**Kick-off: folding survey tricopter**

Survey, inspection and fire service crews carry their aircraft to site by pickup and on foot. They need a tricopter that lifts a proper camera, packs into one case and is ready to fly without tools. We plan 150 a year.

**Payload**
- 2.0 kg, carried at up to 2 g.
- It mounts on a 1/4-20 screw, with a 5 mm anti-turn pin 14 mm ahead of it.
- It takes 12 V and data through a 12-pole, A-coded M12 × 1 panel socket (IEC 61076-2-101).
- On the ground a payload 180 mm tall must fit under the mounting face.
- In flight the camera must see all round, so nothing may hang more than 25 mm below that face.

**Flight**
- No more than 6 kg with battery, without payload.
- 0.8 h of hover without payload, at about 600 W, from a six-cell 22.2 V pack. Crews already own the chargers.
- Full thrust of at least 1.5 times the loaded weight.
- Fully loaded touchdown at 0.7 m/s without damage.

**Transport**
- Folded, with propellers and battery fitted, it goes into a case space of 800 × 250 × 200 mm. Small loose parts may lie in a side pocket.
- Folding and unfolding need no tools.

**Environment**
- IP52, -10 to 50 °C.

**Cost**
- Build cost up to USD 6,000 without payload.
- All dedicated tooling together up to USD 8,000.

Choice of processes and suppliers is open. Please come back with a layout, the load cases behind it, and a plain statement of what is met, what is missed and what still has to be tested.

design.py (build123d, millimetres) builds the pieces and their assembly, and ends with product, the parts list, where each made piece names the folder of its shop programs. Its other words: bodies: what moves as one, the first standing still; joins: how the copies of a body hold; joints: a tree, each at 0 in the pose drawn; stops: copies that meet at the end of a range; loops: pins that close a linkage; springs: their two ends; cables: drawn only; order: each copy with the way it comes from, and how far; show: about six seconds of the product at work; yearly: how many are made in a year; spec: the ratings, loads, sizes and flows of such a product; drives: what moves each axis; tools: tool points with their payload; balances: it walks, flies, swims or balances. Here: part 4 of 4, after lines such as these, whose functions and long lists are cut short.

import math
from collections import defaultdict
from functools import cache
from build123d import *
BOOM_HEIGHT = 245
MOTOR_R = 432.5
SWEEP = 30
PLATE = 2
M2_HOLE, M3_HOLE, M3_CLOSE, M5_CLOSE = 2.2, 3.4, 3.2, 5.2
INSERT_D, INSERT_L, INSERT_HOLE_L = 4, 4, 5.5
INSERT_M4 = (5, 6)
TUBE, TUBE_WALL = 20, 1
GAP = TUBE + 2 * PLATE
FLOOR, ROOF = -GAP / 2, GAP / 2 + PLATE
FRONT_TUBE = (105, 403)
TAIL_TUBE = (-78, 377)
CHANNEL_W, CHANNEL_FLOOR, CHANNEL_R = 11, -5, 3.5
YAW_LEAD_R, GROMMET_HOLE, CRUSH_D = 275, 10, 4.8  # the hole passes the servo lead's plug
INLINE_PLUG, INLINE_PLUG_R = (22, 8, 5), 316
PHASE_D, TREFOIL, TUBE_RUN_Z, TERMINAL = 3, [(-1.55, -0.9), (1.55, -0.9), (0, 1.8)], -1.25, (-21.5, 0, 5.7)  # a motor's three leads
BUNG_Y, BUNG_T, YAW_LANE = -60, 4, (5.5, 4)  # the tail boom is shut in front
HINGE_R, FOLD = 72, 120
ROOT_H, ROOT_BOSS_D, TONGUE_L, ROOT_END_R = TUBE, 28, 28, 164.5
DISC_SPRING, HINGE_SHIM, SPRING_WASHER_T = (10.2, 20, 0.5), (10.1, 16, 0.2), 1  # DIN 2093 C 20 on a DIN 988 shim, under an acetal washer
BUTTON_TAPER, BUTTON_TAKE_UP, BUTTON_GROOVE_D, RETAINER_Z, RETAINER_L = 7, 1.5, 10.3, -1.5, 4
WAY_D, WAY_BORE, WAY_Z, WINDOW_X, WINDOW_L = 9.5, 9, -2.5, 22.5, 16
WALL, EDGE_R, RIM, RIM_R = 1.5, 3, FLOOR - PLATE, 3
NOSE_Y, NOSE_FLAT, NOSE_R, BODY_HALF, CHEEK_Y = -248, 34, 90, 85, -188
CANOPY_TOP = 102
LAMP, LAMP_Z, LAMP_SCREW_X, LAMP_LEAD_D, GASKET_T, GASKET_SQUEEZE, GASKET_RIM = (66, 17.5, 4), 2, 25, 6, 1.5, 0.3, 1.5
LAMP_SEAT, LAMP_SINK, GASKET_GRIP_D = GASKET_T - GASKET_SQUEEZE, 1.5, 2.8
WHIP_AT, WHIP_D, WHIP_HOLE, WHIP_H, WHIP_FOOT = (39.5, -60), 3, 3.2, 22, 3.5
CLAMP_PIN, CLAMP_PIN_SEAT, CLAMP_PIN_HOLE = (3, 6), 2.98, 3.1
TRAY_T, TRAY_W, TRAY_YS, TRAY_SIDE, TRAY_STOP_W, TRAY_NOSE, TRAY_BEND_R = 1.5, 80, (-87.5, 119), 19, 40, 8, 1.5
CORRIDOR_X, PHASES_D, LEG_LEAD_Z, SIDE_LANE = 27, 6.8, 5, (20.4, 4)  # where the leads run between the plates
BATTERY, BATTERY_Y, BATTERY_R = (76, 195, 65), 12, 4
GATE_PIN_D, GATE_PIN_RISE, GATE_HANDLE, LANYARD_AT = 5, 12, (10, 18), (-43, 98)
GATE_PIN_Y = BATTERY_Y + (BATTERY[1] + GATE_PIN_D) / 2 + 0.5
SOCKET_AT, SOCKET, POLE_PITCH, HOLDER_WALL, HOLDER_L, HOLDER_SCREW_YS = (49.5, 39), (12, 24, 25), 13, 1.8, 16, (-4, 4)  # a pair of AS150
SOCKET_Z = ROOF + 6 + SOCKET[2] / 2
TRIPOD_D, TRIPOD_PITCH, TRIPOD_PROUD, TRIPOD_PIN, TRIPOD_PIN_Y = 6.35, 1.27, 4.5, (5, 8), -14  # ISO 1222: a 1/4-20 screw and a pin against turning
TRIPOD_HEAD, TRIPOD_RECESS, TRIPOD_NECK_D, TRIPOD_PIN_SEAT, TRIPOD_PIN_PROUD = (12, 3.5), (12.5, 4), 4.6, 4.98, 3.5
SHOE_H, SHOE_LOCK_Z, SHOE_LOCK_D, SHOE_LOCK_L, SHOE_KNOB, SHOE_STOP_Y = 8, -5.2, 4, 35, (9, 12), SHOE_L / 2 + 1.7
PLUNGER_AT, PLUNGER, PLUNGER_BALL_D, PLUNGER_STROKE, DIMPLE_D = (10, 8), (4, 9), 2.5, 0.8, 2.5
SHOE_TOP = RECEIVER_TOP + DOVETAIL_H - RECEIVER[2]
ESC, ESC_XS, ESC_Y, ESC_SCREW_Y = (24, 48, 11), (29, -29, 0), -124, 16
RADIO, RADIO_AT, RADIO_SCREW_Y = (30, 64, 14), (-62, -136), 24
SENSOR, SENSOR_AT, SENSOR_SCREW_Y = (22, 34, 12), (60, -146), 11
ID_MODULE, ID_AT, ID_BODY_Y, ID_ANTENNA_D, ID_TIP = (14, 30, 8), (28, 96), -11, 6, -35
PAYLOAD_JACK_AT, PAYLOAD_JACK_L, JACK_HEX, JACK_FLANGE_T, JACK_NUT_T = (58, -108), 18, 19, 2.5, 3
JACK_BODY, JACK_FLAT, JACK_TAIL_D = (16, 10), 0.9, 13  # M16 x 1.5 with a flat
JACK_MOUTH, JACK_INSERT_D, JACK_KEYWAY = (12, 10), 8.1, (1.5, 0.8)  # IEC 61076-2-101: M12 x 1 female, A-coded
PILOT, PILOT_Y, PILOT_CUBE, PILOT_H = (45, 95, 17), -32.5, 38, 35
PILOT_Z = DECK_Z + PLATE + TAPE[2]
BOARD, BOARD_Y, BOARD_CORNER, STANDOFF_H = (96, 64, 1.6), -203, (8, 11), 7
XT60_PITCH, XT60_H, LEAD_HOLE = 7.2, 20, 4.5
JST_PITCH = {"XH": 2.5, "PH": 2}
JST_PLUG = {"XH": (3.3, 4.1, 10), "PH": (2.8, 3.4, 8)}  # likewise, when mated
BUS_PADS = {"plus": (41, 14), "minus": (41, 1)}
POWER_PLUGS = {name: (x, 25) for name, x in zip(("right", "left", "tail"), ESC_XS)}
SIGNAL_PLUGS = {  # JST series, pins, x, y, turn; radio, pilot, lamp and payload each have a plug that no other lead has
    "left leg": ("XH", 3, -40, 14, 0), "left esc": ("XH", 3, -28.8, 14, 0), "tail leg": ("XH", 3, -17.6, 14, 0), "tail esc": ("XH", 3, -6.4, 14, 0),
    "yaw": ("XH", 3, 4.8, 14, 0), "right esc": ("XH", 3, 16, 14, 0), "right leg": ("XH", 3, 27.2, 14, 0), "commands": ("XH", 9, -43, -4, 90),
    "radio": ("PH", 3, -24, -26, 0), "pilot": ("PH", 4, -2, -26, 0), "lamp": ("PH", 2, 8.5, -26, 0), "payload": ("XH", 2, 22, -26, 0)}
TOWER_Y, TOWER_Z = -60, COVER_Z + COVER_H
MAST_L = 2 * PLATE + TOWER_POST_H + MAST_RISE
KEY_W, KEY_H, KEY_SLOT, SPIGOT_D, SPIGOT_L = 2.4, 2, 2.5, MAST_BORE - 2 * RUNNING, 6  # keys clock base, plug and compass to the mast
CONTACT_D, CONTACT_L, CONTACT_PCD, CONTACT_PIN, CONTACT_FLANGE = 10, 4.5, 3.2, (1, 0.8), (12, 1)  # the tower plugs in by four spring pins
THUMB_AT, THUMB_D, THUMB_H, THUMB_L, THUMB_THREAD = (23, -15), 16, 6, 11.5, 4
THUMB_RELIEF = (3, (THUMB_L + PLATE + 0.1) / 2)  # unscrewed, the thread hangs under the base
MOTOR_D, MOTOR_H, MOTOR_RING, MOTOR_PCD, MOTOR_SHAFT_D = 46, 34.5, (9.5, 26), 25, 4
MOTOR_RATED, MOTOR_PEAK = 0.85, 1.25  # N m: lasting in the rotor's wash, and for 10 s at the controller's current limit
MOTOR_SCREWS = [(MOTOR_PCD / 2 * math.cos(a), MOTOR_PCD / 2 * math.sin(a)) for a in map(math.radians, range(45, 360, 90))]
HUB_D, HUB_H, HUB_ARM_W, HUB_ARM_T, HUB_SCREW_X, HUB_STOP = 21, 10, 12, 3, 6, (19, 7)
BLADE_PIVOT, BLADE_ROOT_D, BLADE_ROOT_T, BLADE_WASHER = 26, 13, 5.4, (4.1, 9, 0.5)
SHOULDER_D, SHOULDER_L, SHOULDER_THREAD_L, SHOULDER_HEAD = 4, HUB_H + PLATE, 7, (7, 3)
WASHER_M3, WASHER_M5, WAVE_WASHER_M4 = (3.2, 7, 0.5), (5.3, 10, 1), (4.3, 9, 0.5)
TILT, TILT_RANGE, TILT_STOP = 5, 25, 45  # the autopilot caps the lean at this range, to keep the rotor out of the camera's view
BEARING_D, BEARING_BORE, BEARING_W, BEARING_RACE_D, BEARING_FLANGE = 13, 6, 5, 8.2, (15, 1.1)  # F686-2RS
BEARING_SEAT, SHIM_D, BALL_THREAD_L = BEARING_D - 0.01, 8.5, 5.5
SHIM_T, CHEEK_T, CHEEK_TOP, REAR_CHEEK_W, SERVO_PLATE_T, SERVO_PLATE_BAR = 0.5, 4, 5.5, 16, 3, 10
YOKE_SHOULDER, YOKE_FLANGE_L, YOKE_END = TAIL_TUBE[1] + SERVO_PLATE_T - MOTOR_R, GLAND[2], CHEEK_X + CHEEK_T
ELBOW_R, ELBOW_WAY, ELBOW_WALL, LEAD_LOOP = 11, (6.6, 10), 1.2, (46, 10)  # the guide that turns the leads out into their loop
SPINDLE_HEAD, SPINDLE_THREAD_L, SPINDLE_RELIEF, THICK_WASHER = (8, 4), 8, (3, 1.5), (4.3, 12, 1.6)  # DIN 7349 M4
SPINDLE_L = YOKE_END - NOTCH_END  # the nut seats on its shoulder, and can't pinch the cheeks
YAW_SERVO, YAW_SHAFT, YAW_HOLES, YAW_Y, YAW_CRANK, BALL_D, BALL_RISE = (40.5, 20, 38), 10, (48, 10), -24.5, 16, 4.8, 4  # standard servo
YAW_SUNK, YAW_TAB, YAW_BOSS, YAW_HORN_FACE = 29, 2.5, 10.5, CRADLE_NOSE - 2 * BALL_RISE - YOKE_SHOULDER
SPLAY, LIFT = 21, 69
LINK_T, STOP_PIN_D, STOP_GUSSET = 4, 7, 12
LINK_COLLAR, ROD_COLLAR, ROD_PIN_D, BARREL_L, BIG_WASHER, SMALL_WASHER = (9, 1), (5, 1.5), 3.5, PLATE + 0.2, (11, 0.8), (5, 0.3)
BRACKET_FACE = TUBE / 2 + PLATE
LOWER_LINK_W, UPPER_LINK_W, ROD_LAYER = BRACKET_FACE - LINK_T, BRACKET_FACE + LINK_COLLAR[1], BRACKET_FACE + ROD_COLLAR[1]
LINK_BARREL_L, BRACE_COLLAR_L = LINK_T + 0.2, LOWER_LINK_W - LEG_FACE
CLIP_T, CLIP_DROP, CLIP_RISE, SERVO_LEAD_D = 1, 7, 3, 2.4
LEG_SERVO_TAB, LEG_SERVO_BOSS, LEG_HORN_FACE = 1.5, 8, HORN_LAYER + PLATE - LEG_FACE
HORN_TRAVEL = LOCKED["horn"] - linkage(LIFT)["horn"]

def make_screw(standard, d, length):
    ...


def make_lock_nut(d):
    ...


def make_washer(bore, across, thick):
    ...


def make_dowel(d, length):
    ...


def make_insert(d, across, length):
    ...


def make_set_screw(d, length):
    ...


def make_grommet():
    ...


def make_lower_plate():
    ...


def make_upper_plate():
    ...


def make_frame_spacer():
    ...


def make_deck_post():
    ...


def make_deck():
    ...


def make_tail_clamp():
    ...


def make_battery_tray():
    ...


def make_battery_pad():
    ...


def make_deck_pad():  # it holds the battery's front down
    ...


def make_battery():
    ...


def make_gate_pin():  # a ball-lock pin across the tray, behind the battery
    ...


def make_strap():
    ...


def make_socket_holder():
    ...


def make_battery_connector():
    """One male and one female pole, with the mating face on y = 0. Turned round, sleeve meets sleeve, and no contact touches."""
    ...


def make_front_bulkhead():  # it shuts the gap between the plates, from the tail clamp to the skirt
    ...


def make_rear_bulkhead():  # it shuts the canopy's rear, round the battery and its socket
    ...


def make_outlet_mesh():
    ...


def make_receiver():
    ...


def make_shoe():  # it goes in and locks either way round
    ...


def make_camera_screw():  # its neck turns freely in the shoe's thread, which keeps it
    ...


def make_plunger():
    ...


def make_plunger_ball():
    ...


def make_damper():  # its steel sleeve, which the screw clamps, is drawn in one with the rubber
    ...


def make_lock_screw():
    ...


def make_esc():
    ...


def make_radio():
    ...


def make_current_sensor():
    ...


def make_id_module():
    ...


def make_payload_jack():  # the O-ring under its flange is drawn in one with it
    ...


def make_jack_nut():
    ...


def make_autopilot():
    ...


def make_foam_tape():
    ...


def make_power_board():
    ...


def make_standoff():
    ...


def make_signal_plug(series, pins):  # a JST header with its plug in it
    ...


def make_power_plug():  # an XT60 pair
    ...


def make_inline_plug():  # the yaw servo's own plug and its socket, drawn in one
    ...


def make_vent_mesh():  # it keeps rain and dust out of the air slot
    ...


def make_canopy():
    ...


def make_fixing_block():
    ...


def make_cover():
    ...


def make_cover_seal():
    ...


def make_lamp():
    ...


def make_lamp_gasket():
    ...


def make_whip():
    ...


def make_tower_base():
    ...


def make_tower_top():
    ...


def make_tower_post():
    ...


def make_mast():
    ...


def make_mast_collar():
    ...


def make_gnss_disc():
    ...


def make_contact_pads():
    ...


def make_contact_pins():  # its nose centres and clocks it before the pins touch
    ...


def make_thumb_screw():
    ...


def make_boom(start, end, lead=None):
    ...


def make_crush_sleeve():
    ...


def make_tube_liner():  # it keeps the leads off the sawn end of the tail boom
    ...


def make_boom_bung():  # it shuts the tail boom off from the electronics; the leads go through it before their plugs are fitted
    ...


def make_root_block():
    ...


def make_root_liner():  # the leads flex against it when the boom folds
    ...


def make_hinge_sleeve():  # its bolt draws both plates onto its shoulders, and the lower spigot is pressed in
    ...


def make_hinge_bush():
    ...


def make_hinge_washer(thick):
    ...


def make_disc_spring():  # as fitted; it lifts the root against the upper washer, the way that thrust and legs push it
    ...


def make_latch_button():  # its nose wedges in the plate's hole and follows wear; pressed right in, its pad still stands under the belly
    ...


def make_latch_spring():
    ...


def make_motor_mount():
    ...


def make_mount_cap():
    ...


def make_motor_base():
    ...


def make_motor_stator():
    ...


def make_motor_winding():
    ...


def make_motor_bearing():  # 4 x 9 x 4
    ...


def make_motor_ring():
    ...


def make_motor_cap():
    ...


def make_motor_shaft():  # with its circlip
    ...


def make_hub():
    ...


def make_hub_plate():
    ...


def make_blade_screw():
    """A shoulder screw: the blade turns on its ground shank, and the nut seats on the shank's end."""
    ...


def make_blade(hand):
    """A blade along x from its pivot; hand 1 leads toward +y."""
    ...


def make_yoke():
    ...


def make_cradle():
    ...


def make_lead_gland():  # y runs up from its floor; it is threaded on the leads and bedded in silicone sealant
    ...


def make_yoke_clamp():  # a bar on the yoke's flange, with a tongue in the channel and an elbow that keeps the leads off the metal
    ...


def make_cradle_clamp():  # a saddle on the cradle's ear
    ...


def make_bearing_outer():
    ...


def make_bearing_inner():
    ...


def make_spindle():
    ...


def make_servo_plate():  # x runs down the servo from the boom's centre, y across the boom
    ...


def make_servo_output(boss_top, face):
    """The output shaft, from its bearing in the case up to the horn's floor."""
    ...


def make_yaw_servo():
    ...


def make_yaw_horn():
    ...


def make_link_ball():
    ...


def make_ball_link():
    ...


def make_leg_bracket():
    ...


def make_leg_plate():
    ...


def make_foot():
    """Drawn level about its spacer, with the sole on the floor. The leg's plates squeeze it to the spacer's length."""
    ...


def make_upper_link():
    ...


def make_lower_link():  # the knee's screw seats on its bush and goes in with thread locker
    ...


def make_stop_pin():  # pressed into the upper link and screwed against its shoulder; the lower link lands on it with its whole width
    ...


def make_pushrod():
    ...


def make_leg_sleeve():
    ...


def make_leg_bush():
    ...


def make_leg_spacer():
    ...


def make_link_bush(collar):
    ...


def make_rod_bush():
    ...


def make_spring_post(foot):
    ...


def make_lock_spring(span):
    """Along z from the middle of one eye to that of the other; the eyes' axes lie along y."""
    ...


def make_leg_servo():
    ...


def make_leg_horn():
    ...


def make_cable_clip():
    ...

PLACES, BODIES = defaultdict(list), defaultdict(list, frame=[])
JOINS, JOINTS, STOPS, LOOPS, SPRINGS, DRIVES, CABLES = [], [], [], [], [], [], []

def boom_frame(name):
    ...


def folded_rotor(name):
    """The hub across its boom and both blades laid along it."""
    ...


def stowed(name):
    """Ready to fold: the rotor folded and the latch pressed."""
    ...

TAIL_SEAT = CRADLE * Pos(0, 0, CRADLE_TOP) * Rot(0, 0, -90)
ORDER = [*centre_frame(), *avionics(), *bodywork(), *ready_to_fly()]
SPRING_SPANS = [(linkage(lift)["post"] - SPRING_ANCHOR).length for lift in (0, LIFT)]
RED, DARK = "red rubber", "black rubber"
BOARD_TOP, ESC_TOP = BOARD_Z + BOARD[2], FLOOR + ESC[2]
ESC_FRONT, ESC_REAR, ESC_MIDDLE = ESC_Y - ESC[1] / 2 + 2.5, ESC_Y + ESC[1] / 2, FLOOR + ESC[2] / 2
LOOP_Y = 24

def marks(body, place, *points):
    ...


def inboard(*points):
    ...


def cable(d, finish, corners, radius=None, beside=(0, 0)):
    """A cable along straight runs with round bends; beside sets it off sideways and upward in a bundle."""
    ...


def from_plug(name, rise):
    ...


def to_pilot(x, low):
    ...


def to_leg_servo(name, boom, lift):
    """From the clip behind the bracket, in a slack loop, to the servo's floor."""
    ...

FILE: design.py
def power_harness():
    for finish, pole, rise in ((RED, "plus", -POLE_PITCH / 2), (DARK, "minus", POLE_PITCH / 2)):
        x, y, z, lane = *SOCKET_AT, SOCKET_Z + rise, SENSOR_AT[0] + math.copysign(4, rise)
        rear, top, (pad_x, pad_y) = BATTERY_Y + BATTERY[1] / 2, FLOOR + SENSOR[2], BUS_PADS[pole]
        high, plug = z + 30, y + 1.5 * SOCKET[1]  # over the battery's pin and the stowed blades
        cable(5, finish, inboard((x - 34, rear, high), (x - 34, rear + 24, high), (x, rear + 24, high), (x, rear - 2, high),
                                 (x, plug + 10, z), (x, plug, z)))
        cable(5, finish, inboard((x, y - SOCKET[1] / 2, z), (x + 2, -90, z), (lane, SENSOR_AT[1] + 12, z), (lane, SENSOR_AT[1] + 12, top)))
        cable(5, finish, inboard((lane, SENSOR_AT[1] - 12, top), (lane, SENSOR_AT[1] - 12, 22), (pad_x, BOARD_Y + pad_y, 22),
                                 (pad_x, BOARD_Y + pad_y, BOARD_TOP)))
        for x, y in POWER_PLUGS.values():
            x -= math.copysign(XT60_PITCH / 2, rise)
            cable(3.5, finish, inboard((x, BOARD_Y + y, BOARD_TOP + XT60_H), (x, BOARD_Y + y, 30), (x, ESC_FRONT, 30), (x, ESC_FRONT, ESC_TOP)))

def front_harness(name, side):
    boom, place, x = f"{name} boom", boom_frame(name), side * CORRIDOR_X
    window = HINGE_R + WINDOW_X - 2.2
    bend_y = (LOOP_Y - CORRIDOR_X * math.sin(math.radians(SWEEP))) / math.cos(math.radians(SWEEP))
    phases = [*inboard((side * ESC_XS[0], ESC_REAR, ESC_MIDDLE), (side * ESC_XS[0], ESC_REAR + 6, ESC_MIDDLE), (x, -78, WAY_Z), (x, bend_y, WAY_Z)),
              *marks(boom, place, (window, side * LOOP_Y, WAY_Z), (window, 0, WAY_Z), (ROOT_END_R + 8, 0, WAY_Z), (ROOT_END_R + 22, 0, TUBE_RUN_Z),
                     (FRONT_TUBE[1] - 7, 0, TUBE_RUN_Z), (FRONT_TUBE[1] + 1.5, 0, TERMINAL[2]), (MOTOR_R + TERMINAL[0], 0, TERMINAL[2]))]
    for lane in TREFOIL:
        cable(PHASE_D, DARK, phases, 12, lane)
    cable(SERVO_LEAD_D, DARK, [*from_plug(f"{name} leg", 39), *inboard((x + side * 12, -132, 39), (x, -104, LEG_LEAD_Z), (x, bend_y, LEG_LEAD_Z)),
                               *marks(boom, place, (HINGE_R + 22, side * LOOP_Y, LEG_LEAD_Z)), *to_leg_servo(name, boom, 0)])


def tail_harness():
    """Between the yoke's clamp and the cradle's the phases hang in a loop, which is slack at every tilt and touches nothing."""
    place, mouth, level = boom_frame("tail"), MOTOR_R + YOKE_SHOULDER + YOKE_FLANGE_L, CHANNEL_FLOOR + TERMINAL[2]
    phases = [*inboard((0, ESC_REAR, ESC_MIDDLE), (0, ESC_REAR + 8, ESC_MIDDLE), (0, TAIL_TUBE[0] + 4, TUBE_RUN_Z)),
              *marks("frame", place, (222, 0, TUBE_RUN_Z), (240, 4, TUBE_RUN_Z), (YAW_LEAD_R + 5, 4, TUBE_RUN_Z),
                     (YAW_LEAD_R + 22, 0, TUBE_RUN_Z), (mouth - 38, 0, TUBE_RUN_Z), (mouth - 18, 0, level), (mouth + ELBOW_R, 0, level),
                     (mouth + ELBOW_R, ELBOW_R + 5, level), (mouth + ELBOW_R, *LEAD_LOOP)),
              *marks("tail cradle", TAIL_SEAT, (-LEAD_LOOP[0], 0, TERMINAL[2]), TERMINAL)]
    for lane in TREFOIL:
        cable(PHASE_D, DARK, phases, ELBOW_R, lane)
    lane, (front, rear) = (TUBE + INLINE_PLUG[2]) / 2, (INLINE_PLUG_R + side * INLINE_PLUG[0] / 2 for side in (-1, 1))
    x, z = YAW_LANE
    cable(SERVO_LEAD_D, DARK, [*from_plug("yaw", 39),
                               *inboard((8, -132, 39), (x, -104, z), (x, BUNG_Y + 6, z), (x, BUNG_Y + 36, TUBE_RUN_Z), (x, 240, TUBE_RUN_Z),
                                        (0.5, 258, 0), (0.5, YAW_LEAD_R, 0), (lane + 7, YAW_LEAD_R, 0), (lane + 7, YAW_LEAD_R + 12, 0),
                                        (lane, front - 6, 0), (lane, front, 0))])
    floor = MOTOR_R + YOKE_SHOULDER - YAW_SUNK
    cable(SERVO_LEAD_D, DARK, inboard((lane, rear, 0), (lane, rear + 5, 0), (-YAW_Y, floor - 6, 0), (-YAW_Y, floor, 0)))
    x, z = SIDE_LANE
    cable(SERVO_LEAD_D, DARK, [*from_plug("tail leg", 39), *inboard((-15, -132, 39), (-x, -104, z), (-x, 99, z)), *to_leg_servo("tail", "frame", LIFT)])


def signal_harness():
    for name, x in (("right", ESC_XS[0] - 9), ("left", ESC_XS[1] + 9), ("tail", -9)):
        cable(2, "white rubber", [*from_plug(f"{name} esc", 35), *inboard((x, ESC_FRONT, 35), (x, ESC_FRONT, ESC_TOP))])
    cable(3.5, "grey rubber", [*from_plug("commands", 30), *inboard((-34, -176, 48)), *to_pilot(-17.5, 52)])
    cable(2.4, RED, [*from_plug("pilot", 19), *inboard((11.7, -193, 45)), *to_pilot(9, 48)])
    radio_x, radio_y, radio_top = *RADIO_AT, FLOOR + RADIO[2]
    cable(2, RED, [*from_plug("radio", 17), *inboard((radio_x, radio_y - 28, 17), (radio_x, radio_y - 28, radio_top))])
    cable(2, "grey rubber", [*inboard((radio_x + 1, radio_y + 27, radio_top), (radio_x + 1, radio_y + 27, 36)), *to_pilot(-13, 42)])
    cable(1.5, DARK, inboard((radio_x + 9, radio_y + 19, radio_top), (radio_x + 9, radio_y + 19, 56), (WHIP_AT[0], -112, 56),
                             (WHIP_AT[0], -104, 91.5), (*WHIP_AT, 91.5), (*WHIP_AT, CANOPY_TOP - WALL - WHIP_FOOT)))
    cable(2.4, RED, [*inboard((SENSOR_AT[0] - 6, SENSOR_AT[1], FLOOR + SENSOR[2]), (SENSOR_AT[0] - 6, SENSOR_AT[1], 44)), *to_pilot(-9, 68)])
    series, _, plug_x, plug_y, _ = SIGNAL_PLUGS["lamp"]
    plug_top = BOARD_TOP + JST_PLUG[series][2]
    for finish, side in ((RED, 1), (DARK, -1)):  # a loop lets the canopy lift far enough to pull the plug
        x, off = side * JST_PITCH[series] / 2, side * 0.75
        start, lane, high, low = (plug_x + x, BOARD_Y + plug_y + off), NOSE_Y + 9.5 + off, 14 + off, LAMP_Z + off
        cable(1.4, finish, inboard((*start, plug_top), (*start, high), (start[0], lane, high), (40 + x, lane, high), (40 + x, lane, low),
                                   (x, lane, low), (x, NOSE_Y - LAMP_SEAT, low)))
    jack_x, jack_y, jack_top = *PAYLOAD_JACK_AT, FLOOR - PLATE + PAYLOAD_JACK_L
    cable(2.4, RED, [*from_plug("payload", 16), *inboard((50, -220, 16), (74, -182, 16), (74, -126, 16), (jack_x + 3, jack_y, 16),
                                                         (jack_x + 3, jack_y, jack_top))])
    cable(3, "grey rubber", [*inboard((jack_x - 2, jack_y + 3, jack_top), (jack_x - 2, jack_y + 3, 14)), *to_pilot(17.5, 26)])
    cable(3, "blue rubber", inboard((jack_x - 2, jack_y - 3, jack_top), (jack_x - 2, jack_y - 3, 14), (36, jack_y - 3, 24),
                                    (radio_x + 9, radio_y + 27, 24), (radio_x + 9, radio_y + 27, radio_top)))
    (x, z), id_x, id_y = SIDE_LANE, ID_AT[0], ID_AT[1] + 2 * ID_BODY_Y
    cable(2, "grey rubber", [*inboard((id_x, id_y, FLOOR + ID_MODULE[2]), (id_x, id_y, z), (x, id_y - 20, z), (x, -86, z)), *to_pilot(13, 12)])
    cable(4, DARK, inboard((0, TOWER_Y, TOWER_Z + MAST_L - SPIGOT_L), (0, TOWER_Y, TOWER_Z + SPIGOT_L)))
    ports, loop = PILOT_Z + PILOT[2], PILOT_Z + PILOT[2] + 8  # a loop lets the cover lift far enough to pull the plug
    cable(2.4, DARK, inboard((0, TOWER_Y, TOWER_Z - CONTACT_L - CONTACT_FLANGE[1]), (0, TOWER_Y, loop), (0, -83, loop), (-22, -83, loop),
                             (-22, PILOT_Y - 19, loop), (13, PILOT_Y - 19, loop), (13, PILOT_Y - 19, ports - 4)))


power_harness()
front_harness("right", 1)
front_harness("left", -1)
tail_harness()
signal_harness()
HANDLE_X = -(TRAY_W + GATE_HANDLE[1]) / 2
cable(1, "stainless steel", inboard((HANDLE_X, GATE_PIN_Y, ROOF + GATE_PIN_RISE + 4), (HANDLE_X, GATE_PIN_Y, 68), (*LANYARD_AT, 68),
                                    (*LANYARD_AT, GAP / 2)), 6)  # the battery pin's lanyard

if __name__ == "__main__":
    assembly = Compound(children=[
        *[at * make_lower_plate() for at in PLACES["Lower plate"]],  # Lower plate
        *[at * make_upper_plate() for at in PLACES["Upper plate"]],  # Upper plate
        *[at * make_frame_spacer() for at in PLACES["Frame spacer"]],  # Frame spacer
        *[at * make_tail_clamp() for at in PLACES["Tail clamp"]],  # Tail clamp
        *[at * make_deck_post() for at in PLACES["Deck post"]],  # Deck post
        *[at * make_deck() for at in PLACES["Deck"]],  # Deck
        *[at * make_battery_tray() for at in PLACES["Battery tray"]],  # Battery tray
        *[at * make_battery_pad() for at in PLACES["Battery pad"]],  # Battery pad
        *[at * make_deck_pad() for at in PLACES["Deck pad"]],  # Deck pad
        *[at * make_front_bulkhead() for at in PLACES["Front bulkhead"]],  # Front bulkhead
        *[at * make_rear_bulkhead() for at in PLACES["Rear bulkhead"]],  # Rear bulkhead
        *[at * make_outlet_mesh() for at in PLACES["Outlet mesh"]],  # Outlet mesh
        *[at * make_vent_mesh() for at in PLACES["Vent mesh"]],  # Vent mesh
        *[at * make_socket_holder() for at in PLACES["Socket holder"]],  # Socket holder
        *[at * make_receiver() for at in PLACES["Payload receiver"]],  # Payload receiver
        *[at * make_shoe() for at in PLACES["Payload shoe"]],  # Payload shoe
        *[at * make_power_board() for at in PLACES["Power board"]],  # Power board
        *[at * make_canopy() for at in PLACES["Canopy"]],  # Canopy
        *[at * make_fixing_block() for at in PLACES["Fixing block"]],  # Fixing block
        *[at * make_cover() for at in PLACES["Avionics cover"]],  # Avionics cover
        *[at * make_cover_seal() for at in PLACES["Cover seal"]],  # Cover seal
        *[at * make_lamp_gasket() for at in PLACES["Lamp gasket"]],  # Lamp gasket
        *[at * make_tower_base() for at in PLACES["Tower base"]],  # Tower base
        *[at * make_tower_top() for at in PLACES["Tower top"]],  # Tower top
        *[at * make_tower_post() for at in PLACES["Tower post"]],  # Tower post
        *[at * make_mast() for at in PLACES["Mast"]],  # Mast
        *[at * make_mast_collar() for at in PLACES["Mast collar"]],  # Mast collar
        *[at * make_thumb_screw() for at in PLACES["Thumb screw"]],  # Thumb screw
        *[at * make_boom(*FRONT_TUBE) for at in PLACES["Front boom"]],  # Front boom
        *[at * make_boom(*TAIL_TUBE, YAW_LEAD_R) for at in PLACES["Tail boom"]],  # Tail boom
        *[at * make_crush_sleeve() for at in PLACES["Crush sleeve"]],  # Crush sleeve
        *[at * make_tube_liner() for at in PLACES["Tube liner"]],  # Tube liner
        *[at * make_boom_bung() for at in PLACES["Boom bung"]],  # Boom bung
        *[at * make_root_block() for at in PLACES["Root block"]],  # Root block
        *[at * make_root_liner() for at in PLACES["Root liner"]],  # Root liner
        *[at * make_hinge_sleeve() for at in PLACES["Hinge sleeve"]],  # Hinge sleeve
        *[at * make_hinge_bush() for at in PLACES["Hinge bush"]],  # Hinge bush
        *[at * make_hinge_washer(PLATE) for at in PLACES["Hinge washer"]],  # Hinge washer
        *[at * make_hinge_washer(SPRING_WASHER_T) for at in PLACES["Lower hinge washer"]],  # Lower hinge washer
        *[at * make_latch_button() for at in PLACES["Latch button"]],  # Latch button
        *[at * make_latch_spring() for at in PLACES["Latch spring"]],  # Latch spring
        *[at * make_motor_mount() for at in PLACES["Motor mount"]],  # Motor mount
        *[at * make_mount_cap() for at in PLACES["Mount cap"]],  # Mount cap
        *[at * make_hub() for at in PLACES["Hub"]],  # Hub
        *[at * make_hub_plate() for at in PLACES["Hub plate"]],  # Hub plate
        *[at * make_yoke() for at in PLACES["Yoke"]],  # Yoke
        *[at * make_cradle() for at in PLACES["Cradle"]],  # Cradle
        *[at * make_lead_gland() for at in PLACES["Lead gland"]],  # Lead gland
        *[at * make_yoke_clamp() for at in PLACES["Yoke clamp"]],  # Yoke clamp
        *[at * make_cradle_clamp() for at in PLACES["Cradle clamp"]],  # Cradle clamp
        *[at * make_spindle() for at in PLACES["Spindle"]],  # Spindle
        *[at * make_servo_plate() for at in PLACES["Servo plate"]],  # Servo plate
        *[at * make_leg_bracket() for at in PLACES["Leg bracket"]],  # Leg bracket
        *[at * make_leg_plate() for at in PLACES["Leg plate"]],  # Leg plate
        *[at * make_foot() for at in PLACES["Foot"]],  # Foot
        *[at * make_upper_link() for at in PLACES["Upper link"]],  # Upper link
        *[at * make_lower_link() for at in PLACES["Lower link"]],  # Lower link
        *[at * make_pushrod() for at in PLACES["Pushrod"]],  # Pushrod
        *[at * make_leg_sleeve() for at in PLACES["Leg sleeve"]],  # Leg sleeve
        *[at * make_leg_bush() for at in PLACES["Leg bush"]],  # Leg bush
        *[at * make_leg_spacer() for at in PLACES["Leg spacer"]],  # Leg spacer
        *[at * make_link_bush(LINK_COLLAR[1]) for at in PLACES["Link bush"]],  # Link bush
        *[at * make_link_bush(BRACE_COLLAR_L) for at in PLACES["Brace bush"]],  # Brace bush
        *[at * make_stop_pin() for at in PLACES["Stop pin"]],  # Stop pin
        *[at * make_rod_bush() for at in PLACES["Rod bush"]],  # Rod bush
        *[at * make_spring_post(BRACKET_FACE) for at in PLACES["Long spring post"]],  # Long spring post
        *[at * make_spring_post(UPPER_LINK_W + LINK_T) for at in PLACES["Short spring post"]],  # Short spring post
        *[at * make_motor_base() for at in PLACES["Motor base"]],  # Motor base
        *[at * make_motor_stator() for at in PLACES["Motor stator"]],  # Motor stator
        *[at * make_motor_winding() for at in PLACES["Motor winding"]],  # Motor winding
        *[at * make_motor_bearing() for at in PLACES["Motor bearing"]],  # Motor bearing
        *[at * make_motor_ring() for at in PLACES["Motor ring"]],  # Motor ring
        *[at * make_motor_cap() for at in PLACES["Motor cap"]],  # Motor cap
        *[at * make_motor_shaft() for at in PLACES["Motor shaft"]],  # Motor shaft
        *[at * make_blade(1) for at in PLACES["Blade CCW"]],  # Blade CCW
        *[at * make_blade(-1) for at in PLACES["Blade CW"]],  # Blade CW
        *[at * make_leg_servo() for at in PLACES["Leg servo"]],  # Leg servo
        *[at * make_servo_output(LEG_SERVO_BOSS, LEG_HORN_FACE) for at in PLACES["Leg servo output"]],  # Leg servo output
        *[at * make_leg_horn() for at in PLACES["Leg servo horn"]],  # Leg servo horn
        *[at * make_cable_clip() for at in PLACES["Cable clip"]],  # Cable clip
        *[at * make_yaw_servo() for at in PLACES["Yaw servo"]],  # Yaw servo
        *[at * make_servo_output(YAW_BOSS, YAW_HORN_FACE) for at in PLACES["Yaw servo output"]],  # Yaw servo output
        *[at * make_yaw_horn() for at in PLACES["Yaw servo horn"]],  # Yaw servo horn
        *[at * make_ball_link() for at in PLACES["Ball link"]],  # Ball link
        *[at * make_link_ball() for at in PLACES["Link ball"]],  # Link ball
        *[at * make_bearing_outer() for at in PLACES["Tilt bearing outer ring"]],  # Tilt bearing outer ring
        *[at * make_bearing_inner() for at in PLACES["Tilt bearing inner ring"]],  # Tilt bearing inner ring
        *[at * make_washer(BEARING_BORE + 0.1, SHIM_D, SHIM_T) for at in PLACES["Shim"]],  # Shim
        *[at * make_washer(BEARING_BORE + 0.1, SHIM_D, SHIM_T) for at in PLACES["Preload washer"]],  # Preload washer
        *[at * make_disc_spring() for at in PLACES["Hinge spring"]],  # Hinge spring
        *[at * make_washer(*HINGE_SHIM) for at in PLACES["Hinge shim"]],  # Hinge shim
        *[at * make_lock_spring(SPRING_SPANS[0]) for at in PLACES["Lock spring"]],  # Lock spring
        *[at * make_lock_spring(SPRING_SPANS[1]) for at in PLACES["Tail lock spring"]],  # Tail lock spring
        *[at * make_battery() for at in PLACES["Battery"]],  # Battery
        *[at * make_strap() for at in PLACES["Battery strap"]],  # Battery strap
        *[at * make_gate_pin() for at in PLACES["Battery pin"]],  # Battery pin
        *[at * make_battery_connector() for at in PLACES["Battery socket"]],  # Battery socket
        *[at * make_battery_connector() for at in PLACES["Battery plug"]],  # Battery plug
        *[at * make_esc() for at in PLACES["Speed controller"]],  # Speed controller
        *[at * make_current_sensor() for at in PLACES["Current sensor"]],  # Current sensor
        *[at * make_radio() for at in PLACES["Air radio"]],  # Air radio
        *[at * make_whip() for at in PLACES["Whip antenna"]],  # Whip antenna
        *[at * make_autopilot() for at in PLACES["Autopilot"]],  # Autopilot
        *[at * make_gnss_disc() for at in PLACES["GNSS disc"]],  # GNSS disc
        *[at * make_contact_pads() for at in PLACES["Contact pads"]],  # Contact pads
        *[at * make_contact_pins() for at in PLACES["Contact pins"]],  # Contact pins
        *[at * make_id_module() for at in PLACES["Remote ID module"]],  # Remote ID module
        *[at * make_lamp() for at in PLACES["Nose lamp"]],  # Nose lamp
        *[at * make_payload_jack() for at in PLACES["Payload jack"]],  # Payload jack
        *[at * make_jack_nut() for at in PLACES["Jack nut"]],  # Jack nut
        *[at * make_power_plug() for at in PLACES["Power plug"]],  # Power plug
        *[at * make_signal_plug("XH", 2) for at in PLACES["Signal plug 2-way"]],  # Signal plug 2-way
        *[at * make_signal_plug("XH", 3) for at in PLACES["Signal plug 3-way"]],  # Signal plug 3-way
        *[at * make_signal_plug("XH", 9) for at in PLACES["Signal plug 9-way"]],  # Signal plug 9-way
        *[at * make_signal_plug("PH", 2) for at in PLACES["Small plug 2-way"]],  # Small plug 2-way
        *[at * make_signal_plug("PH", 3) for at in PLACES["Small plug 3-way"]],  # Small plug 3-way
        *[at * make_signal_plug("PH", 4) for at in PLACES["Small plug 4-way"]],  # Small plug 4-way
        *[at * make_inline_plug() for at in PLACES["Inline plug"]],  # Inline plug
        *[at * make_standoff() for at in PLACES["Standoff"]],  # Standoff
        *[at * make_damper() for at in PLACES["Damper"]],  # Damper
        *[at * make_lock_screw() for at in PLACES["Shoe lock screw"]],  # Shoe lock screw
        *[at * make_camera_screw() for at in PLACES["Camera screw"]],  # Camera screw
        *[at * make_dowel(*TRIPOD_PIN) for at in PLACES["Camera pin"]],  # Camera pin
        *[at * make_plunger() for at in PLACES["Spring plunger"]],  # Spring plunger
        *[at * make_plunger_ball() for at in PLACES["Plunger ball"]],  # Plunger ball
        *[at * make_grommet() for at in PLACES["Grommet"]],  # Grommet
        *[at * make_washer(M3_CLOSE, *BIG_WASHER) for at in PLACES["Wide washer M3"]],  # Wide washer M3
        *[at * make_washer(*BLADE_WASHER) for at in PLACES["Blade washer"]],  # Blade washer
        *[at * make_washer(*WAVE_WASHER_M4) for at in PLACES["Wave washer M4"]],  # Wave washer M4
        *[at * make_washer(M2_HOLE, *SMALL_WASHER) for at in PLACES["Washer M2"]],  # Washer M2
        *[at * make_washer(*WASHER_M3) for at in PLACES["Washer M3"]],  # Washer M3
        *[at * make_washer(*WASHER_M5) for at in PLACES["Washer M5"]],  # Washer M5
        *[at * make_washer(*THICK_WASHER) for at in PLACES["Thick washer M4"]],  # Thick washer M4
        *[at * make_foam_tape() for at in PLACES["Foam tape"]],  # Foam tape
        *[at * make_dowel(*CLAMP_PIN) for at in PLACES["Clamp pin"]],  # Clamp pin
        *[at * make_insert(3, INSERT_D, INSERT_L) for at in PLACES["Insert M3"]],  # Insert M3
        *[at * make_insert(THUMB_THREAD, *INSERT_M4) for at in PLACES["Insert M4"]],  # Insert M4
        *[at * make_set_screw(3, RETAINER_L) for at in PLACES["Set screw M3x4"]],  # Set screw M3x4
        *[at * make_blade_screw() for at in PLACES["Blade screw"]],  # Blade screw
        *[at * make_screw("ISO4762", 2, 6) for at in PLACES["Horn screw"]],  # Horn screw
        *[at * make_screw("ISO7380", 3, 6) for at in PLACES["Button screw M3x6"]],  # Button screw M3x6
        *[at * make_screw("ISO7380", 3, 8) for at in PLACES["Button screw M3x8"]],  # Button screw M3x8
        *[at * make_screw("ISO7380", 3, 10) for at in PLACES["Button screw M3x10"]],  # Button screw M3x10
        *[at * make_screw("ISO7380", 3, 14) for at in PLACES["Button screw M3x14"]],  # Button screw M3x14
        *[at * make_screw("ISO7380", 3, 16) for at in PLACES["Button screw M3x16"]],  # Button screw M3x16
        *[at * make_screw("ISO7380", 3, 25) for at in PLACES["Button screw M3x25"]],  # Button screw M3x25
        *[at * make_screw("ISO7380", 3, 30) for at in PLACES["Button screw M3x30"]],  # Button screw M3x30
        *[at * make_screw("ISO7380", 3, 35) for at in PLACES["Button screw M3x35"]],  # Button screw M3x35
        *[at * make_screw("ISO7380", 5, 40) for at in PLACES["Button screw M5x40"]],  # Button screw M5x40
        *[at * make_screw("ISO4762", 2, 4) for at in PLACES["Cap screw M2x4"]],  # Cap screw M2x4
        *[at * make_screw("ISO4762", 2, 6) for at in PLACES["Cap screw M2x6"]],  # Cap screw M2x6
        *[at * make_screw("ISO4762", 2, 8) for at in PLACES["Cap screw M2x8"]],  # Cap screw M2x8
        *[at * make_screw("ISO4762", 2, 10) for at in PLACES["Cap screw M2x10"]],  # Cap screw M2x10
        *[at * make_screw("ISO4762", 2, 14) for at in PLACES["Cap screw M2x14"]],  # Cap screw M2x14
        *[at * make_screw("ISO4762", 3, 8) for at in PLACES["Cap screw M3x8"]],  # Cap screw M3x8
        *[at * make_lock_nut(3) for at in PLACES["Lock nut M3"]],  # Lock nut M3
        *[at * make_lock_nut(4) for at in PLACES["Lock nut M4"]],  # Lock nut M4
        *[at * make_lock_nut(5) for at in PLACES["Lock nut M5"]],  # Lock nut M5
    ])

BLACK, BLUE = "#232323 anodised", "#2f63c4 anodised"
PAYLOAD_KG, THRUST, LANDING = 2, 44, 220  # N: a rotor's full thrust, and a foot's peak when the loaded aircraft touches down at 0.7 m/s
MOTOR = f"brushless outrunner motor 4116, 370 rpm/V, 22.2 V 900 W, {MOTOR_RATED} N m rated, {MOTOR_PEAK} N m peak, class H, N45SH magnets"
MINI_SERVO = "digital mini servo with metal gears, 7.4 V 0.83 N m, travel 120 degrees, 50 rpm, 1 A stalled"
STANDARD_SERVO = "sealed digital standard servo with metal gears, 7.4 V 2.2 N m, travel 120 degrees, 77 rpm, 3 A stalled"
BALL_LINK = "ball link M2 with two 4.8 mm balls"
TILT_BEARING = "sealed flanged ball bearing F686-2RS"
LOCK_SPRING = "stainless extension spring 0.8 x 5.2, 23 free, 2 N/mm, 5 N initial tension"  # over centre both ways: it holds the leg down, and up
BALL_PLUNGER = "stainless spring plunger M4 x 9 with 2.5 mm ball, 0.8 stroke, 12 to 18 N"


def made(folder, material, finish, **more):
    return {"folder": folder, "material": material, "finish": finish, **more}


def unit(name, finish, grams, **more):
    return {"bought": name, "finish": finish, "grams": grams, **more}


def stainless(name):
    return {"bought": name, "finish": "stainless steel"}


def taps(spots, mouth, end, d=3):
    return [{"male": False, "d": d, "pitch": {2: 0.4, 3: 0.5, 4: 0.7}[d], "from": [x, y, mouth], "to": [x, y, end]} for x, y in spots]


def stud(d, pitch, start, end):
    return [{"male": True, "d": d, "pitch": pitch, "from": [0, 0, start], "to": [0, 0, end]}]


def nut_thread(d, pitch, start, end):
    return [{"male": False, "d": d, "pitch": pitch, "from": [0, 0, start], "to": [0, 0, end]}]


def spin(turns):
    return {"right rotor": 360 * turns, "left rotor": -360 * turns, "tail rotor": 360 * turns}

def stow(name, turns):
    pose = folded_rotor(name) if name == "tail" else stowed(name)
    return {**pose, f"{name} rotor": pose[f"{name} rotor"] + 360 * turns}


def gear(up):
    travel = round(HORN_TRAVEL, 2)
    return {"right leg servo": up * travel, "left leg servo": up * travel, "tail leg servo": (up - 1) * travel}


product = {
    "name": "SwitchBlade-Elite folding survey tricopter",
    "yearly": 150,
    # Screws that go into tapped holes or inserts have a nylon locking patch
    "pieces": {
        "Lower plate": made("lower_plate", "aluminium 7075-T6", BLACK),
        "Upper plate": made("upper_plate", "aluminium 7075-T6", BLACK),
        "Frame spacer": made("frame_spacer", "aluminium 6061-T6", BLACK),
        "Tail clamp": made("tail_clamp", "aluminium 6061-T6", BLACK),
        "Deck post": made("deck_post", "aluminium 6061-T6", BLACK),
        "Deck": made("deck", "aluminium 6061-T6", BLACK),
        "Battery tray": made("battery_tray", "aluminium 5052-H32", BLACK),
        "Battery pad": made("battery_pad", "foam", "black foam"),
        "Deck pad": made("deck_pad", "foam", "black foam"),
        "Front bulkhead": made("front_bulkhead", "foam", "black foam"),
        "Rear bulkhead": made("rear_bulkhead", "foam", "black foam"),
        "Outlet mesh": made("outlet_mesh", "fabric", "black fabric"),
        "Vent mesh": made("vent_mesh", "fabric", "black fabric"),
        "Socket holder": made("socket_holder", "PA12", "black plastic"),
        "Payload receiver": made("payload_receiver", "aluminium 6061-T6", BLUE),
        "Payload shoe": made("payload_shoe", "aluminium 6061-T6", BLACK),
        "Power board": made("power_board", "FR4", "green"),
        "Canopy": made("canopy", "ABS", "#1f62d6 paint"),
        "Fixing block": made("fixing_block", "ABS", "black plastic"),
        "Avionics cover": made("avionics_cover", "PA12", "white paint"),
        "Cover seal": made("cover_seal", "foam", "white foam"),
        "Lamp gasket": made("lamp_gasket", "rubber EPDM", "black rubber"),
        "Tower base": made("tower_base", "aluminium 6061-T6", BLACK, threads=taps([THUMB_AT], PLATE, 0, THUMB_THREAD)),
        "Tower top": made("tower_top", "aluminium 6061-T6", BLACK),
        "Tower post": made("tower_post", "aluminium 6061-T6", BLACK),
        "Mast": made("mast", "aluminium 6061-T6", BLACK),
        "Mast collar": made("mast_collar", "aluminium 6061-T6", "aluminium"),
        "Thumb screw": made("thumb_screw", "aluminium 7075-T6", BLUE, threads=stud(THUMB_THREAD, 0.7, -THUMB_RELIEF[1], -THUMB_L)),
        "Front boom": made("front_boom", "aluminium 6061-T6", BLACK),
        "Tail boom": made("tail_boom", "aluminium 6061-T6", BLACK),
        "Crush sleeve": made("crush_sleeve", "stainless steel 303", "stainless steel"),
        "Tube liner": made("tube_liner", "PA12", "black plastic"),
        "Boom bung": made("boom_bung", "foam", "black foam"),
        "Root block": made("root_block", "aluminium 6061-T6", BLUE),
        "Root liner": made("root_liner", "PA12", "black plastic"),
        "Hinge sleeve": made("hinge_sleeve", "stainless steel 303", "stainless steel"),
        "Hinge bush": made("hinge_bush", "phosphor bronze", "bronze"),
        "Hinge washer": made("hinge_washer", "acetal (POM)", "black plastic"),
        "Lower hinge washer": made("lower_hinge_washer", "acetal (POM)", "black plastic"),
        "Latch button": made("latch_button", "stainless steel 303", "stainless steel"),
        "Latch spring": made("latch_spring", "stainless steel 304", "stainless steel"),
        "Motor mount": made("motor_mount", "aluminium 6061-T6", BLUE),
        "Mount cap": made("mount_cap", "acetal (POM)", "white plastic"),
        "Hub": made("hub", "aluminium 7075-T6", BLACK),
        "Hub plate": made("hub_plate", "aluminium 7075-T6", "aluminium"),
        "Yoke": made("yoke", "aluminium 6061-T6", BLUE),
        "Cradle": made("cradle", "aluminium 6061-T6", BLUE),
        "Lead gland": made("lead_gland", "rubber EPDM", "black rubber"),
        "Yoke clamp": made("yoke_clamp", "PA12", "black plastic"),
        "Cradle clamp": made("cradle_clamp", "PA12", "black plastic"),
        "Spindle": made("spindle", "stainless steel 303", "stainless steel",
                        threads=stud(4, 0.7, SPINDLE_L + SPINDLE_RELIEF[1], SPINDLE_L + SPINDLE_THREAD_L)),
        "Servo plate": made("servo_plate", "aluminium 7075-T6", BLACK),
        "Leg bracket": made("leg_bracket", "aluminium 7075-T6", BLACK),
        "Leg plate": made("leg_plate", "aluminium 7075-T6", BLACK),
        "Foot": made("foot", "rubber EPDM", "black rubber"),
        "Upper link": made("upper_link", "aluminium 7075-T6", BLACK),
        "Lower link": made("lower_link", "aluminium 7075-T6", BLACK),
        "Pushrod": made("pushrod", "aluminium 7075-T6", "aluminium"),
        "Leg sleeve": made("leg_sleeve", "stainless steel 303", "stainless steel"),
        "Leg bush": made("leg_bush", "phosphor bronze", "bronze"),
        "Leg spacer": made("leg_spacer", "aluminium 6061-T6", BLACK),
        "Link bush": made("link_bush", "stainless steel 303", "stainless steel"),
        "Brace bush": made("brace_bush", "stainless steel 303", "stainless steel"),
        "Stop pin": made("stop_pin", "stainless steel 303", "stainless steel"),
        "Rod bush": made("rod_bush", "stainless steel 303", "stainless steel"),
        "Long spring post": made("long_spring_post", "aluminium 6061-T6", "aluminium"),
        "Short spring post": made("short_spring_post", "aluminium 6061-T6", "aluminium"),
        "Motor base": unit(MOTOR, "aluminium", 22, threads=taps(MOTOR_SCREWS, 0, 4)),
        "Motor stator": unit(MOTOR, "steel", 79),
        "Motor winding": unit(MOTOR, "copper", 32),
        "Motor bearing": unit(MOTOR, "steel", 1),
        "Motor ring": unit(MOTOR, "#222222 paint", 34),
        "Motor cap": unit(MOTOR, "aluminium", 16, threads=taps([(HUB_SCREW_X, 0), (-HUB_SCREW_X, 0)], MOTOR_H, MOTOR_RING[1] + 3)),
        "Motor shaft": unit(MOTOR, "steel", 4),
        "Blade CCW": unit("carbon folding propeller blade 18.2 x 5.9 in, CCW", "#2b2b2b plastic", 14),
        "Blade CW": unit("carbon folding propeller blade 18.2 x 5.9 in, CW", "#2b2b2b plastic", 14),
        "Leg servo": unit(MINI_SERVO, "black plastic", 23),
        "Leg servo output": unit(MINI_SERVO, "steel", 1, threads=taps([(0, 0)], LEG_HORN_FACE - 1.2, LEG_HORN_FACE - 7.2, 2)),
        "Leg servo horn": unit("servo horn 25T, 24.5 mm", "white plastic", 1),
        "Cable clip": unit("nylon cable clip 2.5 mm, M3", "black plastic", 0.2),
        "Yaw servo": unit(STANDARD_SERVO, "black plastic", 62),
        "Yaw servo output": unit(STANDARD_SERVO, "steel", 1.5, threads=taps([(0, 0)], YAW_HORN_FACE - 1.2, YAW_HORN_FACE - 7.2, 2)),
        "Yaw servo horn": unit("aluminium servo horn 25T, 16 mm", "aluminium", 2,
                               threads=taps([(YAW_CRANK, 0)], YAW_HORN_FACE, YAW_HORN_FACE - 3.5, 2)),
        "Ball link": unit(BALL_LINK, "black plastic", 1.2),
        "Link ball": unit(BALL_LINK, "steel", 0.4),
        "Tilt bearing outer ring": unit(TILT_BEARING, "steel", 2),
        "Tilt bearing inner ring": unit(TILT_BEARING, "steel", 1),
        "Shim": unit("shim washer 6 x 8.5 x 0.5", "stainless steel", 0.1),
        "Preload washer": unit("wave spring washer 6 x 8.5, 1.1 free, 12 N at 0.5", "stainless steel", 0.1),  # drawn flat at its fitted height
        "Hinge spring": unit("stainless disc spring DIN 2093 C 20 x 10.2 x 0.5, 1.15 free, 210 N at 0.8", "stainless steel", 0.9),
        "Hinge shim": unit("shim washer DIN 988 10 x 16 x 0.2", "stainless steel", 0.2),
        "Lock spring": unit(LOCK_SPRING, "stainless steel", 1.3),
        "Tail lock spring": unit(LOCK_SPRING, "stainless steel", 1.3),
        "Battery": unit("solid-state lithium-ion battery 6S 22.2 V 22 Ah 10C with protection board and thermistor", "#3a3d42 plastic", 1985),
        "Battery strap": unit("hook-and-loop battery strap 20 mm", "black fabric", 8, material="fabric"),
        "Battery pin": unit("ball-lock pin 5 x 80 with lanyard", "stainless steel", 17),
        "Battery socket": unit("AS150 anti-spark socket pair 150 A, polarised: plus male, minus female", "black plastic", 16),
        "Battery plug": unit("AS150 anti-spark plug pair 150 A, polarised: plus female, minus male", "red plastic", 16),
        "Speed controller": unit("potted brushless speed controller 6S 60 A with settable current limit", "#30343a paint", 38,
                                 threads=taps([(0, ESC_SCREW_Y), (0, -ESC_SCREW_Y)], 0, 5)),
        "Current sensor": unit("Hall current and voltage sensor 200 A with 5 V 3 A supply", "black plastic", 25,
                               threads=taps([(0, SENSOR_SCREW_Y), (0, -SENSOR_SCREW_Y)], 0, 5)),
        "Air radio": unit("2.4 GHz control and video air radio with Ethernet, wide input to 30 V, 4 W", "#30343a paint", 68,
                          threads=taps([(0, RADIO_SCREW_Y), (0, -RADIO_SCREW_Y)], 0, 5)),
        "Whip antenna": unit("2.4 GHz stub antenna", "black plastic", 2),
        "Autopilot": unit("modular autopilot with triple IMU and barometers on its carrier, 5 V 3 W", "#e8761c paint", 75),
        "GNSS disc": unit("GNSS receiver with compass, CAN, 5 V 0.6 W", "#2e2e2e plastic", 34),
        "Contact pads": unit("sealed keyed spring-pin connector, 4 poles, 2 A, pad half", "black plastic", 1),
        "Contact pins": unit("sealed keyed spring-pin connector, 4 poles, 2 A, 1.5 stroke, pin half", "black plastic", 1),
        "Remote ID module": unit("remote identification module with stub antenna, CAN, 5 V 0.1 W", "black plastic", 12),
        "Nose lamp": unit("sealed LED lamp 12 V 1.5 W", "#e9e8d8 plastic", 10),
        "Payload jack": unit("sealed M12 A-coded female panel socket, 12 poles, 1.5 A, body M16 x 1.5 with flat and O-ring", "nickel", 16,
                             threads=stud(JACK_BODY[0], 1.5, 0, JACK_BODY[1])
                             + nut_thread(JACK_MOUTH[0], 1, -JACK_FLANGE_T, JACK_MOUTH[1] - JACK_FLANGE_T)),
        "Jack nut": unit("panel nut M16 x 1.5", "nickel", 2.8, threads=nut_thread(JACK_BODY[0], 1.5, 0, JACK_NUT_T)),
        "Power plug": unit("XT60 board socket with plug, 60 A", "yellow plastic", 7),
        "Signal plug 2-way": unit("JST XH header with plug, 2 ways, 3 A", "white plastic", 0.5),
        "Signal plug 3-way": unit("JST XH header with plug, 3 ways, 3 A", "white plastic", 0.8),
        "Signal plug 9-way": unit("JST XH header with plug, 9 ways, 3 A", "white plastic", 2.2),
        "Small plug 2-way": unit("JST PH header with plug, 2 ways, 2 A", "white plastic", 0.3),
        "Small plug 3-way": unit("JST PH header with plug, 3 ways, 2 A", "white plastic", 0.4),
        "Small plug 4-way": unit("JST PH header with plug, 4 ways, 2 A", "white plastic", 0.5),
        "Inline plug": unit("sealed latching inline plug and socket, 3 poles, 3 A", "black plastic", 1.5),
        "Standoff": unit("nylon spacer 3.2 x 6 x 7", "white plastic", 0.2),
        "Damper": unit("silicone grommet damper M3 with steel sleeve", "#4a78c8 rubber", 1, material="silicone"),
        "Shoe lock screw": unit("knurled screw M4 x 35", "stainless steel", 9, threads=stud(SHOE_LOCK_D, 0.7, 0, -SHOE_LOCK_L)),
        "Camera screw": unit("captive camera screw 1/4-20, 4.5 proud", "stainless steel", 4.5,
                             threads=stud(TRIPOD_D, TRIPOD_PITCH, TRIPOD_RECESS[1] - SHOE_H - 0.5, TRIPOD_RECESS[1] - SHOE_H - TRIPOD_PROUD)),
        "Camera pin": stainless("ISO2338 5x8"),
        "Spring plunger": unit(BALL_PLUNGER, "stainless steel", 0.6, threads=stud(PLUNGER[0], 0.7, 0, PLUNGER[1])),
        "Plunger ball": unit(BALL_PLUNGER, "stainless steel", 0.06),
        "Grommet": unit("split cable grommet 2.8 x 10", "black rubber", 0.4, material="rubber"),
        "Wide washer M3": unit("wide washer 3.2 x 11 x 0.8", "stainless steel", 0.5),
        "Blade washer": unit("nylon shim washer 4.1 x 9 x 0.5", "black plastic", 0.03),
        "Wave washer M4": stainless("DIN137 M4"),
        "Washer M2": stainless("ISO7089 M2"),
        "Washer M3": stainless("ISO7089 M3"),
        "Washer M5": stainless("ISO7089 M5"),
        "Thick washer M4": unit("thick washer DIN 7349 4.3 x 12 x 1.6", "stainless steel", 1.2),
        "Foam tape": unit("double-sided acrylic foam tape 12 x 1", "grey foam", 0.3, material="foam"),
        "Clamp pin": stainless("ISO2338 3x6"),
        "Insert M3": {"bought": "INSERT M3x4"},
        "Insert M4": {"bought": "INSERT M4x6"},
        "Set screw M3x4": stainless("ISO4026 M3x4"),
        "Blade screw": unit("shoulder screw 4 x 12, M3 x 7, class 12.9", "blackened steel", 2.3,  # a blade pulls 580 N at full speed: 150 MPa
                            threads=stud(3, 0.5, -SHOULDER_L, -SHOULDER_L - SHOULDER_THREAD_L)),
        "Horn screw": {"bought": "ISO4762 M2x6", "finish": "blackened steel"},
        "Button screw M3x6": stainless("ISO7380 M3x6"),
        "Button screw M3x8": stainless("ISO7380 M3x8"),
        "Button screw M3x10": stainless("ISO7380 M3x10"),
        "Button screw M3x14": stainless("ISO7380 M3x14"),
        "Button screw M3x16": stainless("ISO7380 M3x16"),
        "Button screw M3x25": stainless("ISO7380 M3x25"),
        "Button screw M3x30": stainless("ISO7380 M3x30"),
        "Button screw M3x35": stainless("ISO7380 M3x35"),
        "Button screw M5x40": stainless("ISO7380 M5x40"),
        "Cap screw M2x4": stainless("ISO4762 M2x4"),
        "Cap screw M2x6": stainless("ISO4762 M2x6"),
        "Cap screw M2x8": stainless("ISO4762 M2x8"),
        "Cap screw M2x10": stainless("ISO4762 M2x10"),
        "Cap screw M2x14": stainless("ISO4762 M2x14"),
        "Cap screw M3x8": stainless("ISO4762 M3x8"),
        "Lock nut M3": stainless("ISO10511 M3"),
        "Lock nut M4": stainless("ISO10511 M4"),
        "Lock nut M5": stainless("ISO7040 M5"),
    },
    "bodies": dict(BODIES),
    "joins": JOINS,
    "joints": JOINTS,
    "stops": STOPS,
    "loops": LOOPS,
    "springs": SPRINGS,
    "drives": DRIVES,
    "tools": [{"on": "Payload shoe-1", "at": [0, 0, BOOM_HEIGHT + SHOE_TOP - SHOE_H], "payload_kg": PAYLOAD_KG}],
    "balances": True,
    "cables": CABLES,
    "order": ORDER,
    "show": [
        {"move": {**spin(2), **gear(0), "yaw servo": -TILT}, "seconds": 0.9, "steady": True},
        {"move": {**spin(5), **gear(1)}, "seconds": 1.2, "steady": True},
        {"move": {**spin(7), "yaw servo": TILT_RANGE - TILT}, "seconds": 0.6, "steady": True},
        {"move": {**spin(10), "yaw servo": -TILT_RANGE - TILT}, "seconds": 0.9, "steady": True},
        {"move": {**spin(13), **gear(0), "yaw servo": -TILT}, "seconds": 1.2, "steady": True},
        {"move": {**stow("right", 13), **stow("left", -14), **stow("tail", 13)}, "seconds": 0.7},
        {"move": {"right fold": FOLD, "left fold": FOLD, **gear(1)}, "seconds": 1.3},
    ],
    "spec": {"grams": 5300, "volts": 22.2, "watts": 600, "ip": 52, "run_hours": 0.8,
             "mates": [["Camera screw-1", "1/4-20"], ["Payload jack-1", "M12x1"]],
             "loads": [{"on": "Foot-2", "newtons": LANDING, "way": [0, 0, 1]},
                       *[{"on": seat, "newtons": THRUST, "way": [0, 0, 1]} for seat in ("Motor mount-1", "Motor mount-2", "Cradle-1")],
                       {"on": "Payload shoe-1", "newtons": 2 * 9.8 * PAYLOAD_KG, "way": [0, 0, -1]}]},  # the payload at 2 g
}
